Subject: Flush inductive proximity sensor, M12 size

Hello,

We build transfer lines for machining cells and need an inductive proximity sensor that tells the controller when a steel flag has arrived. We will fit about 200,000 a year. The housing must be the M12 x 1 threaded size of IEC 60947-5-2, because our brackets are 5 mm plates with plain 12.5 mm holes. Everything needed to clamp it there should come with it.

It must sense a 12 x 12 x 1 mm mild steel flag at a gap of 2.5 mm, with its face level with the surrounding steel or aluminium. Some will count such flags on spindle discs, up to 1,500 a second. Fitters need 10 mm of adjustment along the axis, and must see from any side whether the sensor has switched. They use a 17 mm spanner and pull up to 25 Nm.

Space behind the brackets is tight: 50 mm overall length at most, without the cable. Some sensors ride on light grippers, so keep each under 30 g with its fastenings.

The supply is 24 V DC. Our input cards expect a three-wire sensor that switches the positive supply onto the signal pin when metal is present, for loads up to 150 mA. Our cables have M12 A-coded sockets to IEC 61076-2-101, pushed on by hand with up to 30 N.

The sensors live in coolant and oil, so IP68 is needed, in air from -25 to +80 °C. The slides hit their stops with shocks of 50 g, and nothing may work loose.

The maker produces small electromechanical devices. It can't have a custom chip made, and its lathes finish a part in two chuckings at most.

Regards,
Purchasing engineer, transfer lines

The designer's answer:

**What 2.5 mm means when the face is flush**

The usual rated distance for a flush M12 sensor is 2 mm, of which 81% is assured: 1.62 mm. That falls short of 2.5 mm, so I design for 4 mm rated and 3.24 mm assured.

A coil in an open-sided ferrite pot core throws its field forward. Metal in the field takes energy from the oscillation, and the circuit reads the drop. The core is 8 mm across, close to what the housing admits, and its face sits 0.5 mm behind the sensing face. The winding is 70 turns of 0.09 mm wire. I estimate 128 µH, so about 480 pF makes it ring near 640 kHz.

An all-steel front would be the toughest closure. At 640 kHz the skin depth of stainless is about 0.53 mm, so even a 0.4 mm steel face acts as a permanent target. At 20 kHz the field would get through, but 1,500 flags a second leave 333 µs for each state, which is only 7 cycles. At 640 kHz it is 213. So the front is a plastic cap, moulded in PEEK for heat and coolant, with a floor 0.4 mm thick.

The bracket is the other unwanted target. Round the cap the steel wall is only 0.59 mm under the thread root, about one skin depth, so it screens poorly. A copper ring 0.2 mm thick goes round the core. Copper's skin depth here is 0.08 mm, so the wall is about 2.4 skin depths. The ring is strip, closed on a multi-slide and welded, because an open seam would stop the current that does the screening.

**A thin tube under two nuts**

Two nuts clamp the plate and set the depth. Separate lock washers would resist shock too, but they get lost during adjustment. I put 24 saw teeth on both faces of each nut instead, so that it locks either way round: they ramp over the plate while tightening and bite when the nut turns back. The tooth tips lie between 12.8 and 15.2 mm diameter, so they land on the plate round its 12.5 mm hole.

Fitters overshoot, so I size for 32 Nm. With dry stainless and biting teeth I take a nut factor of 0.38: 32 / (0.38 x 0.012) = 7 kN. Between the thread root at 10.77 mm and an 8.7 mm bore there are 31.7 mm² of wall, so the tension is 220 MPa. A moulded plastic housing loses at once: even 25 Nm gives 5.5 kN and 173 MPa, more than glass-filled nylon carries when warm. I choose stainless 303, cold drawn, bought to 500 MPa yield. It turns well and resists coolant.

The cap needs a 9.6 mm seat, which leaves 18.8 mm² of steel. The full 7 kN there would mean 370 MPa before torsion. I end the seat 2.6 mm behind the face, so that a 4.8 mm nut at the very nose still passes part of its pull into the thicker wall.

The nuts are metal injection moulded in stainless 304. Cutting teeth into 400,000 nuts a year would be a slow second operation, while the mould gives them in a straight pull. The bore is then drilled and tapped.

**Electronics between coil and plug**

With no custom chip, the circuit takes 37 catalogue parts. They go on both sides of a four-layer FR4 board, 28.5 x 8 x 0.8 mm. Its width lets its end enter the screen ring, which is 8.2 mm inside, and sit in a groove in the core.

A plug joined by three loose wires would need six joints and a loop tucked into the bore. I solder the four plug pins straight to the board instead. They are 1 mm brass wire, plated with nickel and gold, and cranked so that two tails lie above the board and two below. The PA6 plug insert is moulded round them. A stud on it, 0.5 mm off centre, enters a notch in the board, so the board fits only one way up.

The bobbin, also moulded PA6, has a notch for both coil ends and an ear that sits in one slot of the core. That turns the notch to the other slot, where the twisted leads run to two pads on the board's top. The core is pressed and fired ferrite, so its slots and groove are open along the axis.

**Keeping coolant out and the light in**

A dry housing would need sealed lenses and a support for the board against 50 g. Clear epoxy does all of that at once. Two LEDs, one on each side of the board, shine out through four 2.4 mm windows, 90° apart in a plain neck. Pins in the potting fixture close the windows while the resin goes in under vacuum.

At the rear, a bought 7.5 x 1 mm FKM O-ring keeps resin out of the plug and backs up the seal. It sits on a 7.8 mm spigot in a 9.4 mm bore: 0.8 mm of room for a 1 mm cord, or about 18% squeeze once stretched. The barrel's mouth is 10.1 mm, wider than the ring's 9.8 mm, and 15° ramps lead it in.

The barrel is turned from bar, with one thread and its seats cut in each of two chuckings. The windows are then drilled in a jig.

**Building it**

1. Mould the insert round the pins, fit the O-ring, push the board between the tails and solder.
2. Wind and varnish the coil, glue bobbin and core, lay the leads in their slot and add the screen ring.
3. Glue the core to the board in a jig that sets the length, then solder the leads.
4. Push this unit in from the rear until the insert's rim stops on the barrel.
5. Press the cap over the head from the front, with epoxy in it.
6. Pot, cure, teach the switching point through the plug against a steel target, and run on both nuts, either way round.

Teaching the finished unit cancels the scatter of ferrite, barrel and resin.

**Check against the brief**

- **Sensing at 2.5 mm, flush:** to be tested. I estimate switching at 3.7 mm in aluminium, the worst surround; 81% of that is 3.0 mm.
- **1,500 flags a second:** to be tested, with the controller's program still to be written.
- **Length:** met, 45 mm of the 50 allowed.
- **Mass:** met, about 25 g against 30 (barrel 12, nuts 9, the rest 4).
- **Adjustment:** met. 26.3 mm of full thread less two 4.8 mm nuts and a 5 mm plate leaves 11.7 mm, where 10 are needed.
- **17 mm spanner:** met, the nuts measure 17 mm across flats.
- **25 Nm:** not met for sensors that live in oil; the calculation holds only with dry threads and teeth on the plate. At 32 Nm, with the front nut level with the face, I estimate a 480 MPa peak against 500, so the nose has little margin. A smooth nut face on the plate would raise the pull for the same torque and allow only 20 Nm, which is short of the 25 asked, so both faces carry teeth. Grease or oil on the threads raises the pull too: at a nut factor of 0.2, 25 Nm gives 10.4 kN, or 554 MPa if the nose took it all. Before release a trial must show the pull with oiled threads, and a nose that holds it, with a cap that still seals, must be worked out. The model doesn't have that nose yet.
- **Light from any side:** to be tested for brightness; the four windows face all round.
- **24 V, positive switching, 150 mA:** to be tested. The output is laid out for 200 mA.
- **Cable socket:** pins and key follow the standard. Draft opens the cup from 8.2 to 8.44 mm, so its fit is to be gauged. The 30 N push puts 3.7 MPa on the rim's 8.1 mm² seat, and moist PA6 still bears about 20 MPa at 80 °C: met.
- **IP68, coolant and oil, and 50 g with nothing working loose:** to be tested. The depth and time for IP68 are still to be asked of the buyer.
- **-25 to +80 °C:** to be tested. The signal drifts with temperature, and the range holds only with a correction table measured on this type.
- **M12 x 1 housing for a 12.5 mm hole, clamping parts included, two chuckings, no custom chip:** met.
- **200,000 a year:** the processes are chosen for it, but the machine hours are still to be worked out.

Potting rules out repair: a failed sensor is replaced.

design.py (build123d, millimetres) builds the pieces and their assembly, and ends with product, the parts list, where each made piece names the folder of its shop programs. Its other words: bodies: what moves as one, the first standing still; joins: how the copies of a body hold; joints: a tree, each at 0 in the pose drawn; after: joints that move first; cables: drawn only; order: each copy with the way it comes from, and how far; show: about six seconds of the product at work; stands: false if it is held, hung or bolted down; mounted: what a wall, door or bench holds; comes_out: pulls right out; in_place: wound, tied or threaded where it sits; yearly: how many are made in a year; spec: the ratings, loads, sizes and flows of such a product; harnesses: wires and cables with their ends, holds and runs, cut to length.

FILE: design.py
"""M12 flush inductive proximity sensor: 4 mm range, PNP, normally open, with a four-pin M12 plug."""
from math import cos, pi, radians, sin, sqrt, tan

from build123d import *


# Places along the axis (z) count from the sensing face toward the plug.
LENGTH = 45
DRAFT_ANGLE = 0.75
DRAFT = tan(radians(DRAFT_ANGLE))
PRESS = 0.08  # plastic pieces over their seats, on the diameter
INSIDE_R = 0.2  # inside corners of mouldings
GRIP = 2.8  # length of a pressed band
RAMP = tan(radians(15))  # lead-ins of the bores

# Barrel, of cold-drawn bar
THREAD_D, PITCH = 12, 1  # M12 x 1 6g: mounting thread to IEC 60947-5-2, plug thread to IEC 61076-2-101
NOSE_Z, NOSE_D, NOSE_CHAMFER = 0.3, 10.9, 0.4
NECK_D, NECK_FROM, NECK_TO = 10.6, 28, 36
COLLAR_Z, TAIL_Z = 42.3, 44.4  # a plain collar leads the socket's nut onto the plug thread
RUN_OUT, LEAD_IN = 1, 0.7
WINDOW_Z, WINDOW_D, WINDOW_SINK = 29.5, 2.4, 3
WINDOWS, WINDOW_START = 4, 45
BORE_D = 8.7  # the head passes through from the rear and is centred by it
CAP_MOUTH_D, CAP_SEAT_D, CAP_SEAT_Z = 9.7, 9.6, 2.6  # short, so that a nut at the nose still pulls on the full wall
SEAL_D, SEAL_FROM, SEAL_TO = 9.4, 28, 34.2  # under the windows and round the O-ring
PLUG_SEAT_D, PLUG_MOUTH_D = 9.6, 10.1  # the mouth is wider than the O-ring
FRONT_BORE = [  # diameter and z of each corner, from the mouth inward
    (CAP_MOUTH_D, NOSE_Z), (CAP_SEAT_D, NOSE_Z + (CAP_MOUTH_D - CAP_SEAT_D) / 2 / RAMP),
    (CAP_SEAT_D, CAP_SEAT_Z), (BORE_D, CAP_SEAT_Z + (CAP_SEAT_D - BORE_D) / 2)]
REAR_BORE = [
    (PLUG_MOUTH_D, TAIL_Z), (PLUG_SEAT_D, TAIL_Z - (PLUG_MOUTH_D - PLUG_SEAT_D) / 2 / RAMP),
    (PLUG_SEAT_D, SEAL_TO + (PLUG_SEAT_D - SEAL_D) / 2 / RAMP), (SEAL_D, SEAL_TO),
    (SEAL_D, SEAL_FROM), (BORE_D, SEAL_FROM - (SEAL_D - BORE_D) / 2 / RAMP)]

# Lock nut, with teeth on both faces; its height is over their tips
NUT_FLATS, NUT_H, NUT_CORNER_R = 17, 4.8, 0.5
NUT_SINK_D = 12.5
TOOTH_CONE, SINK_CONE = 15, 30
TEETH, TOOTH_H, TOOTH_ROOT_D, TOOTH_TIP_D, TOOTH_INNER_D = 24, 0.6, 16.2, 15.2, 12.8
TOOTH_RAMP, TOOTH_FLANK, TOOTH_PHASE = 12, 2.5, -4  # degrees round the axis; the steep flank bites against loosening
TOOTH_CROWN = 0.65  # share of its height that the rounded ramp has half way up
FRONT_NUT_Z, REAR_NUT_Z = 7, 21.6

# Sensing cap
FACE_D, FACE_EDGE_R = 10.7, 0.1
CAP_FLOOR, CAP_BORE, CAP_CHAMFER = 0.4, 8.75, 0.1

# Head: pot core, screen ring, bobbin and coil
CORE_D, CORE_H, CORE_ROOM_D, CORE_ROOM_H, POST_D = 8, 4, 6.4, 2.6, 3.4
CORE_GAP = 0.1  # glue under the cap's floor
SLOT_W, SLOT_R, CORE_CHAMFER = 1.4, 2.6, 0.15  # one slot passes the coil's leads, the other keys the bobbin
CORE_GROOVE_W, CORE_GROOVE_H = 1, 0.6  # takes the board's end
SCREEN_D, SCREEN_WALL = 8.6, 0.2  # keeps the field out of the bracket and the front nut
BOBBIN_D, BOBBIN_H, BOBBIN_BORE, BOBBIN_WALL = 6.2, 2.4, 3.6, 0.5
LEAD_NOTCH_W = 1  # in the rear flange, down to the hub: lets out both ends of the winding
EAR_W, EAR_R = 1.1, 3.9  # the ear sits in one slot of the core, so that the notch faces the other
COIL_D, COIL_TURNS, WIRE_D, COIL_AMPS = 6, 70, 0.09, 0.004
CORE_Z = CAP_FLOOR + CORE_GAP
CORE_BACK = CORE_Z + CORE_H
BOBBIN_Z = CORE_Z + CORE_ROOM_H - BOBBIN_H
COIL_Z = BOBBIN_Z + BOBBIN_WALL

# Coil leads: the winding's own two ends, twisted
PAIR_D = 0.22  # over the enamel of both wires
LEAD_L = 4.2  # free length: a slack bow, clear of the ferrite, the ring and the barrel
LEAD_R, LEAD_Z = (COIL_D - PAIR_D) / 2, BOBBIN_Z + BOBBIN_H - BOBBIN_WALL
WIRE_MM2 = round(pi * WIRE_D ** 2 / 4, 4)

BOARD_L, BOARD_W, BOARD_T = 28.5, 8, 0.8
BOARD_SKIN = 0.04  # copper and solder mask
COIL_PAD_X, COIL_PAD_Y = 1.6, 1.9  # both on top, to either side of the tank capacitor, where the iron reaches them
STUD_D, STUD_L, STUD_X, NOTCH_W = 1, 0.9, 0.5, 1.2  # a stud off the plug's centre lets the board in one way up only
BOARD_Z = CORE_BACK - CORE_GROOVE_H
TOP, UNDER, LED_X = False, True, WINDOW_Z - BOARD_Z
PACKAGES = {  # length, width and height with leads and solder
    "R0402": (1.6, 0.7, 0.4), "C0402": (1.6, 0.7, 0.6), "R0603": (2.5, 1, 0.6), "C0603": (2.5, 1, 0.8), "LED0603": (2.5, 1, 0.9),
    "SOD123": (3.9, 1.8, 1.7), "SOD323": (2.7, 1.4, 1.2), "SOT23": (3.4, 2.9, 1.2), "TSOT5": (3.6, 2.9, 1.2),
    "SOT363": (2.6, 2.2, 1.2), "SOT416": (1.9, 1.8, 0.9), "QFN20": (3.8, 3.8, 1.1), "C0805": (2.9, 1.5, 1.4)}
BOARD_PARTS = {  # package, side, x, y, turn
    "C3": ("C0603", TOP, 3.1, 0, 90), "Q1": ("SOT363", TOP, 6, 1.6, 0), "Q2": ("SOT363", TOP, 6, -1.6, 0),
    "R1": ("R0402", TOP, 9.7, 2.25, 180), "R2": ("R0402", TOP, 9.3, -1.2, 90), "R3": ("R0402", TOP, 9.8, 0.95, 0),
    "R13": ("R0402", TOP, 8.2, 2.1, 90), "C6": ("C0402", TOP, 10.3, -0.5, 270),
    "R17": ("R0402", TOP, 11.3, 1.25, 90), "C4": ("C0402", TOP, 11.8, 2.7, 0),
    "U2": ("QFN20", TOP, 14.6, 0, 0), "C5": ("C0402", TOP, 11.7, -1.4, 270),
    "Q6": ("SOT416", TOP, 19.2, 0.3, 180), "R6": ("R0402", TOP, 20.95, 0.3, 90), "R14": ("R0402", TOP, 20.95, -1.65, 90),
    "R15": ("R0402", TOP, 17.4, 0.3, 270), "R16": ("R0402", TOP, 17.4, -1.65, 270),
    "D1": ("SOD323", TOP, 22.4, 2.6, 0), "D2": ("SOD323", TOP, 19.1, 2.6, 180), "D6": ("SOD123", TOP, 22.7, -0.7, 270),
    "R4": ("R0402", UNDER, 3.1, 0, 270), "R5": ("R0402", UNDER, 4.7, -2.4, 0),
    "C2": ("C0603", UNDER, 7.8, -2.55, 0), "U1": ("TSOT5", UNDER, 8.3, 0, 180), "C1": ("C0805", UNDER, 11.35, 2, 90),
    "R10": ("R0603", UNDER, 13.85, 2, 0), "Q5": ("SOT416", UNDER, 14.9, 0, 180), "Q3": ("SOT416", UNDER, 15.2, -2.35, 0),
    "R9": ("R0402", UNDER, 16.7, 0.6, 90), "R8": ("R0603", UNDER, 18.4, 2.6, 0), "R7": ("R0402", UNDER, 17.7, 0, 90),
    "Q4": ("SOT23", UNDER, 20.2, 0, 0), "D3": ("SOD323", UNDER, 22.3, 2.7, 180),
    "R11": ("R0402", UNDER, 22.6, -3.2, 0), "R12": ("R0402", UNDER, 22.6, -2.2, 0),
    "D4": ("LED0603", TOP, LED_X, 0, 180), "D5": ("LED0603", UNDER, LED_X, 0, 180)}

# Plug insert: M12 male, A-coded, to IEC 61076-2-101
RIM_EDGE_R = 0.2
CUP_D, CUP_DEPTH, KEY_W, KEY_R = 8.2, 9, 1.4, 3.2
RING_BORE, RING_CORD, GROOVE_W = 7.5, 1, 1.3
SPIGOT_D, SPIGOT_L, SHOULDER_CHAMFER = 7.8, 0.7, 0.1  # the O-ring sits stretched on it
INSERT_Z, CUP_Z = BOARD_Z + BOARD_L, LENGTH - CUP_DEPTH
GROOVE_Z = INSERT_Z + SPIGOT_L

# Potting: the pins that close the windows while it is filled leave a recess with a dimple in each
RECESS_H, DIMPLE_D, DIMPLE_H = 1.1, 1.6, 0.1

# Contact pins (1 plus, 2 unused, 3 minus, 4 output): the crank brings each tail down onto the board
PIN_D, PIN_CIRCLE, PIN_H, PIN_POINT = 1, 5, 6.5, 0.25  # IEC 61076-2-101
PIN_BLADE, PIN_TAIL, CRANK_R, CRANK_ANGLE = 7, 4.4, 1.5, 25
SOLDER_GAP, SOLDER_L, STAND_OFF = 0.1, 2, 1.8  # each tail is soldered this far from the insert
PIN_XY = PIN_CIRCLE / 2 / sqrt(2)
CRANK_L = (PIN_XY - (BOARD_T + PIN_D) / 2 - SOLDER_GAP - 2 * CRANK_R * (1 - cos(radians(CRANK_ANGLE)))) / sin(radians(CRANK_ANGLE))
PIN_PLACES = [Pos(x * PIN_XY, y * PIN_XY, PIN_H) * Rot(Z=90 - 90 * y) for x, y in ((1, 1), (-1, 1), (-1, -1), (1, -1))]
BOARD_PLACE = Plane((0, -BOARD_T / 2, BOARD_Z), x_dir=(0, 0, 1), z_dir=(0, 1, 0)).location

BODY_TURN = 13


def section(*corners):
    """A half section to revolve about Z, from (diameter, z) corners."""
    with BuildSketch(Plane.XZ) as half:
        Polygon(*[(d / 2, z) for d, z in corners], align=None)
    return half.sketch


def make_barrel():
    with BuildPart() as barrel:
        revolve(section(
            (NOSE_D, NOSE_Z), (THREAD_D, NOSE_Z + NOSE_CHAMFER), (THREAD_D, NECK_FROM - RUN_OUT),
            (NECK_D, NECK_FROM), (NECK_D, NECK_TO), (THREAD_D, NECK_TO + LEAD_IN),
            (THREAD_D, COLLAR_Z - RUN_OUT), (NECK_D, COLLAR_Z), (NECK_D, TAIL_Z),
            *REAR_BORE, *reversed(FRONT_BORE)), Axis.Z)
        with Locations(Pos(Z=WINDOW_Z)), PolarLocations(NECK_D / 2, WINDOWS, WINDOW_START), Locations(Rot(Y=90)):
            CounterSinkHole(WINDOW_D / 2, WINDOW_SINK / 2, depth=2, counter_sink_angle=90)
    return barrel.part


def make_lock_nut(bore=THREAD_D):
    seat, reach, sink = NUT_H - TOOTH_H, 1.2 * NUT_FLATS, (NUT_SINK_D - bore) / 2 * tan(radians(SINK_CONE))
    with BuildPart() as tooth:
        for r in (bore / 2 - 1, NUT_FLATS / 2):
            ramp, high = r * tan(radians(TOOTH_RAMP)), TOOTH_H * r / (NUT_SINK_D / 2)
            with BuildSketch(Plane.YZ.offset(r)):
                with BuildLine():
                    ThreePointArc((0, seat), (-ramp / 2, seat + TOOTH_CROWN * high), (-ramp, seat + high))
                    Polyline((-ramp, seat + high), (-r * tan(radians(TOOTH_RAMP + TOOTH_FLANK)), seat), (0, seat))
                make_face()
        loft()
    profile = [  # of one face; the other is the same, turned over
        (reach, seat - (reach - TOOTH_ROOT_D) / 2 * tan(radians(TOOTH_CONE))), (TOOTH_ROOT_D, seat),
        (TOOTH_TIP_D, NUT_H), (TOOTH_INNER_D, NUT_H), (NUT_SINK_D, seat), (bore, seat - sink)]
    with BuildPart() as nut:
        with BuildSketch(Plane.XY.offset(TOOTH_H)):
            RegularPolygon(NUT_FLATS / 2, 6, major_radius=False)
            fillet(vertices(), NUT_CORNER_R)
        extrude(amount=seat - TOOTH_H)
        with Locations(Pos(Z=0), Pos(Z=NUT_H) * Rot(X=180)), PolarLocations(0, TEETH, TOOTH_PHASE):
            add(tooth.part)
        revolve(section(*profile, *[(d, NUT_H - z) for d, z in reversed(profile)]), Axis.Z, mode=Mode.INTERSECT)
    return nut.part


def make_sensing_cap():
    skirt = CAP_SEAT_D + PRESS
    with BuildPart() as cap:
        revolve(section(
            (0, 0), (FACE_D, 0), (FACE_D, NOSE_Z), (skirt, NOSE_Z), (skirt, CAP_SEAT_Z - 2 * CAP_CHAMFER), (skirt - 2 * CAP_CHAMFER, CAP_SEAT_Z),
            (CAP_BORE + 2 * DRAFT * (CAP_SEAT_Z - CAP_FLOOR), CAP_SEAT_Z), (CAP_BORE, CAP_FLOOR), (0, CAP_FLOOR)), Axis.Z)
        face, _, floor, *_ = cap.edges().filter_by(GeomType.CIRCLE).group_by(Axis.Z)
        fillet(face + floor, FACE_EDGE_R)
    return cap.part


def make_pot_core():
    with BuildPart() as core:
        with BuildSketch():
            Circle(CORE_D / 2)
            with PolarLocations(SLOT_R + CORE_D / 4, 2, 90):
                SlotOverall(CORE_D / 2, SLOT_W, mode=Mode.SUBTRACT)
        extrude(amount=CORE_H)
        chamfer(core.faces().filter_by(Plane.XY).edges(), CORE_CHAMFER)  # at the slots too, which spares the leads' enamel
        with BuildSketch():
            Circle(CORE_ROOM_D / 2)
            Circle(POST_D / 2, mode=Mode.SUBTRACT)
        extrude(amount=CORE_ROOM_H, mode=Mode.SUBTRACT)
        with BuildSketch(Plane.XY.offset(CORE_H)):
            Rectangle(CORE_D, CORE_GROOVE_W)
        extrude(amount=-CORE_GROOVE_H, mode=Mode.SUBTRACT)
    return core.part


def make_screen_ring():
    with BuildPart() as ring:
        with BuildSketch():
            Circle(SCREEN_D / 2)
            Circle(SCREEN_D / 2 - SCREEN_WALL, mode=Mode.SUBTRACT)
        extrude(amount=CORE_H)
    return ring.part


def make_bobbin():
    hub, back = BOBBIN_BORE + 2 * BOBBIN_WALL, BOBBIN_H - BOBBIN_WALL
    with BuildPart() as bobbin:
        revolve(section(
            (BOBBIN_BORE, 0), (BOBBIN_D, 0), (BOBBIN_D, BOBBIN_WALL), (hub, BOBBIN_WALL),
            (hub, back), (BOBBIN_D, back), (BOBBIN_D, BOBBIN_H), (BOBBIN_BORE, BOBBIN_H)), Axis.Z)
        with BuildSketch(Plane.XY.offset(back)), Locations((0, hub / 2)):
            Rectangle(LEAD_NOTCH_W, BOBBIN_D, align=(Align.CENTER, Align.MIN))
        extrude(amount=BOBBIN_WALL, mode=Mode.SUBTRACT)
        with BuildSketch(Plane.XY.offset(back)), Locations((0, -(EAR_R + hub / 2) / 2)):
            SlotOverall(EAR_R - hub / 2, EAR_W, rotation=90)
        extrude(amount=BOBBIN_WALL)
    return bobbin.part


def make_coil():
    with BuildPart() as coil:
        with BuildSketch():
            Circle(COIL_D / 2)
            Circle(BOBBIN_BORE / 2 + BOBBIN_WALL, mode=Mode.SUBTRACT)
        extrude(amount=BOBBIN_H - 2 * BOBBIN_WALL)
    return coil.part


def make_board():
    with BuildPart() as board:
        with BuildSketch():
            Rectangle(BOARD_L, BOARD_W, align=(Align.MIN, Align.CENTER))
            with Locations((BOARD_L, STUD_X)):
                SlotOverall(2 * NOTCH_W, NOTCH_W, mode=Mode.SUBTRACT)
        extrude(amount=BOARD_T)
    return board.part


def make_contact_pin():
    with BuildPart() as pin:
        with BuildLine(Plane.YZ):
            blade = Line((0, 0), (0, -PIN_BLADE))
            bend = JernArc((0, -PIN_BLADE), (0, -1), CRANK_R, -CRANK_ANGLE)
            crank = Line(bend @ 1, bend @ 1 + (bend % 1) * CRANK_L)
            back = JernArc(crank @ 1, crank % 1, CRANK_R, CRANK_ANGLE)
            Line(back @ 1, back @ 1 + (back % 1) * PIN_TAIL)
        with BuildSketch():
            Circle(PIN_D / 2)
        sweep()
        ends = pin.edges().filter_by(GeomType.CIRCLE).sort_by(Axis.Z)
        chamfer([ends[0], ends[-1]], PIN_POINT)
    return pin.part


def make_plug_insert(pins=True):
    """Built from the floor of its cup."""
    front, shoulder, rim = (z - CUP_Z for z in (INSERT_Z, GROOVE_Z + GROOVE_W, TAIL_Z))
    body = PLUG_SEAT_D + PRESS
    tip = body - 2 * DRAFT * (rim - GRIP - shoulder)
    with BuildPart() as insert:
        revolve(section(
            (0, front), (SPIGOT_D - 2 * RAMP * SPIGOT_L, front), (SPIGOT_D, front + SPIGOT_L), (SPIGOT_D, shoulder),
            (tip - 2 * SHOULDER_CHAMFER, shoulder), (tip, shoulder + SHOULDER_CHAMFER), (body, rim - GRIP), (body, rim),
            (NECK_D, rim), (NECK_D, CUP_DEPTH), (CUP_D + 2 * DRAFT * CUP_DEPTH, CUP_DEPTH), (CUP_D, 0), (0, 0)), Axis.Z)
        _, _, ring_seat, _, floor, _, under_rim, mouth = (e.sort_by(SortBy.RADIUS) for e in insert.edges().filter_by(GeomType.CIRCLE).group_by(Axis.Z))
        fillet([mouth[-1]], RIM_EDGE_R)
        fillet([ring_seat[0], floor[0], under_rim[0]], INSIDE_R)
        with BuildSketch(Plane.XY.offset(front)), Locations((STUD_X, 0)):
            Circle(STUD_D / 2)
        extrude(amount=-STUD_L)
        with BuildSketch(), Locations((0, KEY_R + KEY_W / 2)):
            Circle(KEY_W / 2)
            Rectangle(KEY_W, KEY_W / 2, align=(Align.CENTER, Align.MIN))
        extrude(amount=CUP_DEPTH, taper=DRAFT_ANGLE)
        if pins:
            with Locations(*PIN_PLACES):
                add(make_contact_pin(), mode=Mode.SUBTRACT)
    return insert.part


def make_o_ring():
    with BuildPart() as ring:
        Torus((SPIGOT_D + RING_CORD) / 2, RING_CORD / 2)
    return ring.part


def make_potting():
    """The resin fills what the other pieces leave, from the core's wire slots to the O-ring, and closes the windows."""
    # its thin films round the head and the O-ring are left out, and the board's parts and solder stand in box-shaped pockets
    # the coil's leads are cast in, with no pocket of their own
    web, screen_bore = CORE_Z + CORE_ROOM_H, SCREEN_D - 2 * SCREEN_WALL
    plug = [make_plug_insert(pins=False), *(place * make_contact_pin() for place in PIN_PLACES)]
    with BuildPart() as resin:
        revolve(section((0, CORE_BACK), (BORE_D, CORE_BACK), *reversed(REAR_BORE[-2:]), (SEAL_D, GROOVE_Z), (0, GROOVE_Z)), Axis.Z)
        with BuildSketch(Plane.XY.offset(web)):
            with PolarLocations(SLOT_R + CORE_D / 4, 2, 90):
                SlotOverall(CORE_D / 2, SLOT_W)
            Circle(screen_bore / 2, mode=Mode.INTERSECT)
        extrude(amount=CORE_BACK - web)
        with Locations(Pos(Z=CUP_Z)):
            add(plug, mode=Mode.SUBTRACT)
        with Locations(Pos(Z=WINDOW_Z)), PolarLocations(NECK_D / 2, WINDOWS, WINDOW_START), Locations(Rot(Y=90)):
            CounterBoreHole(DIMPLE_D / 2, WINDOW_D / 2, RECESS_H, RECESS_H + DIMPLE_H)
        with Locations(BOARD_PLACE * Pos(BOARD_L / 2, 0, BOARD_T / 2)):
            Box(BOARD_L, BOARD_W, BOARD_T + 2 * BOARD_SKIN, mode=Mode.SUBTRACT)
        with Locations(BOARD_PLACE * Pos(BOARD_L - (STAND_OFF + SOLDER_L) / 2, 0, BOARD_T / 2)), GridLocations(0, 2 * PIN_XY, 1, 2):
            Box(STAND_OFF + SOLDER_L, PIN_D + 2 * SOLDER_GAP, BOARD_T + PIN_D + 2 * SOLDER_GAP, mode=Mode.SUBTRACT)
        for package, under, x, y, turn in BOARD_PARTS.values():
            with Locations(BOARD_PLACE * Location((x, y, 0 if under else BOARD_T), (180 * under, 0, turn))):
                Box(*PACKAGES[package], align=(Align.CENTER, Align.CENTER, Align.MIN), mode=Mode.SUBTRACT)
    return resin.part


AXIS = Plane((0, 0, NUT_FLATS / 2), x_dir=(-1, 0, 0), z_dir=(0, 1, 0)).location
BODY = AXIS * Rot(Z=-BODY_TURN)

if __name__ == "__main__":
    nut, pin = make_lock_nut(), make_contact_pin()
    assembly = Compound(children=[
        BODY * make_barrel(),  # Barrel-1
        AXIS * Pos(Z=FRONT_NUT_Z) * nut,  # Lock nut-1
        AXIS * Pos(Z=REAR_NUT_Z) * Rot(X=180) * nut,  # Lock nut-2
        BODY * make_sensing_cap(),  # Sensing cap-1
        BODY * Pos(Z=CORE_Z) * make_pot_core(),  # Pot core-1
        BODY * Pos(Z=CORE_Z) * make_screen_ring(),  # Screen ring-1
        BODY * Pos(Z=BOBBIN_Z) * make_bobbin(),  # Bobbin-1
        BODY * Pos(Z=COIL_Z) * make_coil(),  # Coil-1
        BODY * BOARD_PLACE * make_board(),  # Board-1
        BODY * Pos(Z=CUP_Z) * make_plug_insert(),  # Plug insert-1
        *[BODY * Pos(Z=CUP_Z) * place * pin for place in PIN_PLACES],  # Contact pin
        BODY * Pos(Z=GROOVE_Z + GROOVE_W / 2) * make_o_ring(),  # O-ring-1
        BODY * make_potting(),  # Potting-1
    ])


def on_body(x, y, z):
    return list((BODY * Pos(x, y, z)).position)


def thread(male, start, end):
    return {"male": male, "d": THREAD_D, "pitch": PITCH, "from": [0, 0, start], "to": [0, 0, end]}


def turns(mm):
    return round(360 * mm / PITCH)


PINS = [f"Contact pin-{n}" for n in (1, 2, 3, 4)]
FRONT, REAR, CENTRE = [0, -1, 0], [0, 1, 0], on_body(0, 0, 0)
NUT_GAP = REAR_NUT_Z - FRONT_NUT_Z - 2 * NUT_H

product = {
    "name": "M12 inductive proximity sensor",
    "yearly": 200000,
    "pieces": {
        "Barrel": {"folder": "barrel", "material": "stainless steel 303", "finish": "stainless steel",
                   "threads": [thread(True, NOSE_Z, NECK_FROM), thread(True, NECK_TO, COLLAR_Z)]},
        "Lock nut": {"folder": "lock_nut", "material": "stainless steel 304", "finish": "stainless steel", "threads": [thread(False, TOOTH_H, NUT_H - TOOTH_H)]},
        "Sensing cap": {"folder": "sensing_cap", "material": "PEEK", "finish": "#0082dc plastic"},
        "Pot core": {"folder": "pot_core", "material": "ceramic ferrite MnZn", "finish": "dark grey ceramic"},
        "Screen ring": {"folder": "screen_ring", "material": "copper", "finish": "copper"},
        "Bobbin": {"folder": "bobbin", "material": "PA6", "finish": "white plastic"},
        "Coil": {"folder": "coil", "material": "copper winding", "finish": "copper"},
        "Board": {"folder": "board", "material": "FR4", "finish": "green"},
        "Plug insert": {"folder": "plug_insert", "material": "PA6", "finish": "#dcdce4 plastic"},
        "Contact pin": {"folder": "contact_pin", "material": "brass C260", "finish": "gold"},
        "O-ring": {"bought": f"ORING {RING_BORE}x{RING_CORD}", "material": "rubber FKM", "finish": "black rubber"},
        "Potting": {"folder": "potting", "material": "cast epoxy", "finish": "#a05a00 clear plastic"},
    },
    "bodies": {"sensor": ["Barrel-1"], "front nut": ["Lock nut-1"], "rear nut": ["Lock nut-2"]},
    "joins": [
        *[[c, "Barrel-1", "press"] for c in ("Sensing cap-1", "Plug insert-1")],
        *[["Plug insert-1", p, "overmould"] for p in PINS], *[[p, "Board-1", "solder"] for p in PINS],
        ["Coil-1", "Bobbin-1", "glue"],  # wound on and varnished
        *[["Pot core-1", c, "glue"] for c in ("Bobbin-1", "Screen ring-1", "Board-1", "Sensing cap-1")], ["Screen ring-1", "Sensing cap-1", "glue"],
        *[["Potting-1", c, "glue"] for c in ("Barrel-1", "Pot core-1", "Board-1", "Plug insert-1")],  # cast against them
    ],
    "joints": [  # each range holds with the other nut where it stands; the rear nut slides across the neck between the two threads
        {"name": "front nut", "type": "screw", "on": "sensor", "moves": "front nut", "at": CENTRE, "axis": REAR, "pitch": PITCH,
         "range": [-turns(FRONT_NUT_Z + NUT_H), turns(NUT_GAP)], "comes_out": True},
        {"name": "rear nut", "type": "screw", "on": "sensor", "moves": "rear nut", "at": CENTRE, "axis": REAR, "pitch": PITCH,
         "range": [-turns(NUT_GAP), turns(LENGTH - REAR_NUT_Z + NUT_H)], "comes_out": True},
    ],
    "harnesses": [{  # the only wires: supply and output pass through the contact pins, which are soldered straight to J1
        "name": "Coil leads", "after": "Pot core-1",
        "ends": {"coil": {"on": "Coil-1", "by": "lead", "at": on_body(0, LEAD_R, LEAD_Z), "out": REAR},
                 "pads": {"board": "Board-1", "ref": "L1", "after": "@head"}},
        "runs": [["coil", LEAD_L, "pads"]],  # the coil's varnish anchors them in the bobbin's notch, and the potting holds the rest
        "cables": [{"kind": f"2x{WIRE_MM2} enamelled copper wire, twisted, orange", "d": PAIR_D, "from": "coil", "to": "pads",
                    "cores": [["TANK", "start", "1", "orange", COIL_AMPS],
                              ["GND", "finish", "2", "orange", COIL_AMPS]]}]}],  # the outer layer is at 0 V and screens the inner ones
    "order": [
        {"put": ["Barrel-1"]},
        {"group": "works", "steps": [
            {"put": PINS},
            {"put": ["Plug insert-1"], "from": REAR, "travel": 15},  # moulded round the pins, not pushed on
            {"put": ["O-ring-1"], "from": FRONT, "travel": 10},
            {"put": ["Board-1"], "from": FRONT, "travel": 10},
            {"group": "head", "steps": [
                {"put": ["Bobbin-1"]},
                {"put": ["Coil-1"], "in_place": "wound"},  # its ends are led out through the notch, twisted and tinned
                {"put": ["Pot core-1"], "from": REAR, "travel": 8},  # the leads drop into their slot from the side, before the ring closes it
                {"put": ["Screen ring-1"], "from": REAR, "travel": 8}]},
            # the head goes on with its leads over the board's top side; they are soldered once it is fast
            {"put": ["@head"], "from": FRONT, "travel": 8}]},  # the glue in the core's groove cures in a jig that sets the length from rim to core
        {"put": ["@works"], "from": REAR, "travel": 50},
        {"put": ["Sensing cap-1"], "from": FRONT, "travel": 10},  # with epoxy in it, which fills the head and seals the skirt
        {"put": ["Potting-1"], "in_place": "poured"},  # through a window; once it has cured, the range is taught through the plug
        {"put": ["Lock nut-2"], "from": FRONT, "travel": 25},
        {"put": ["Lock nut-1"], "from": FRONT, "travel": 15},
    ],
    "show": [
        {"move": {"front nut": turns(-4), "rear nut": turns(2)}, "seconds": 1.5},
        {"move": {"front nut": turns(NUT_GAP)}, "seconds": 3},
        {"light": True, "seconds": 1.5},
    ],
    "stands": False,
    "mounted": ["Barrel-1"],  # the bracket holds it through the two nuts
    "spec": {"size": [None, LENGTH, NUT_FLATS], "volts": 24, "watts": 0.3, "ip": 68, "grams": 25,
             "loads": [{"joint": "front nut", "newton_metres": 32}, {"joint": "rear nut", "newton_metres": 32},
                       {"on": "Plug insert-1", "newtons": 30, "way": FRONT}],
             "mates": [["Barrel-1", "sensor M12"], ["Plug insert-1", "M12 male"]]},
}
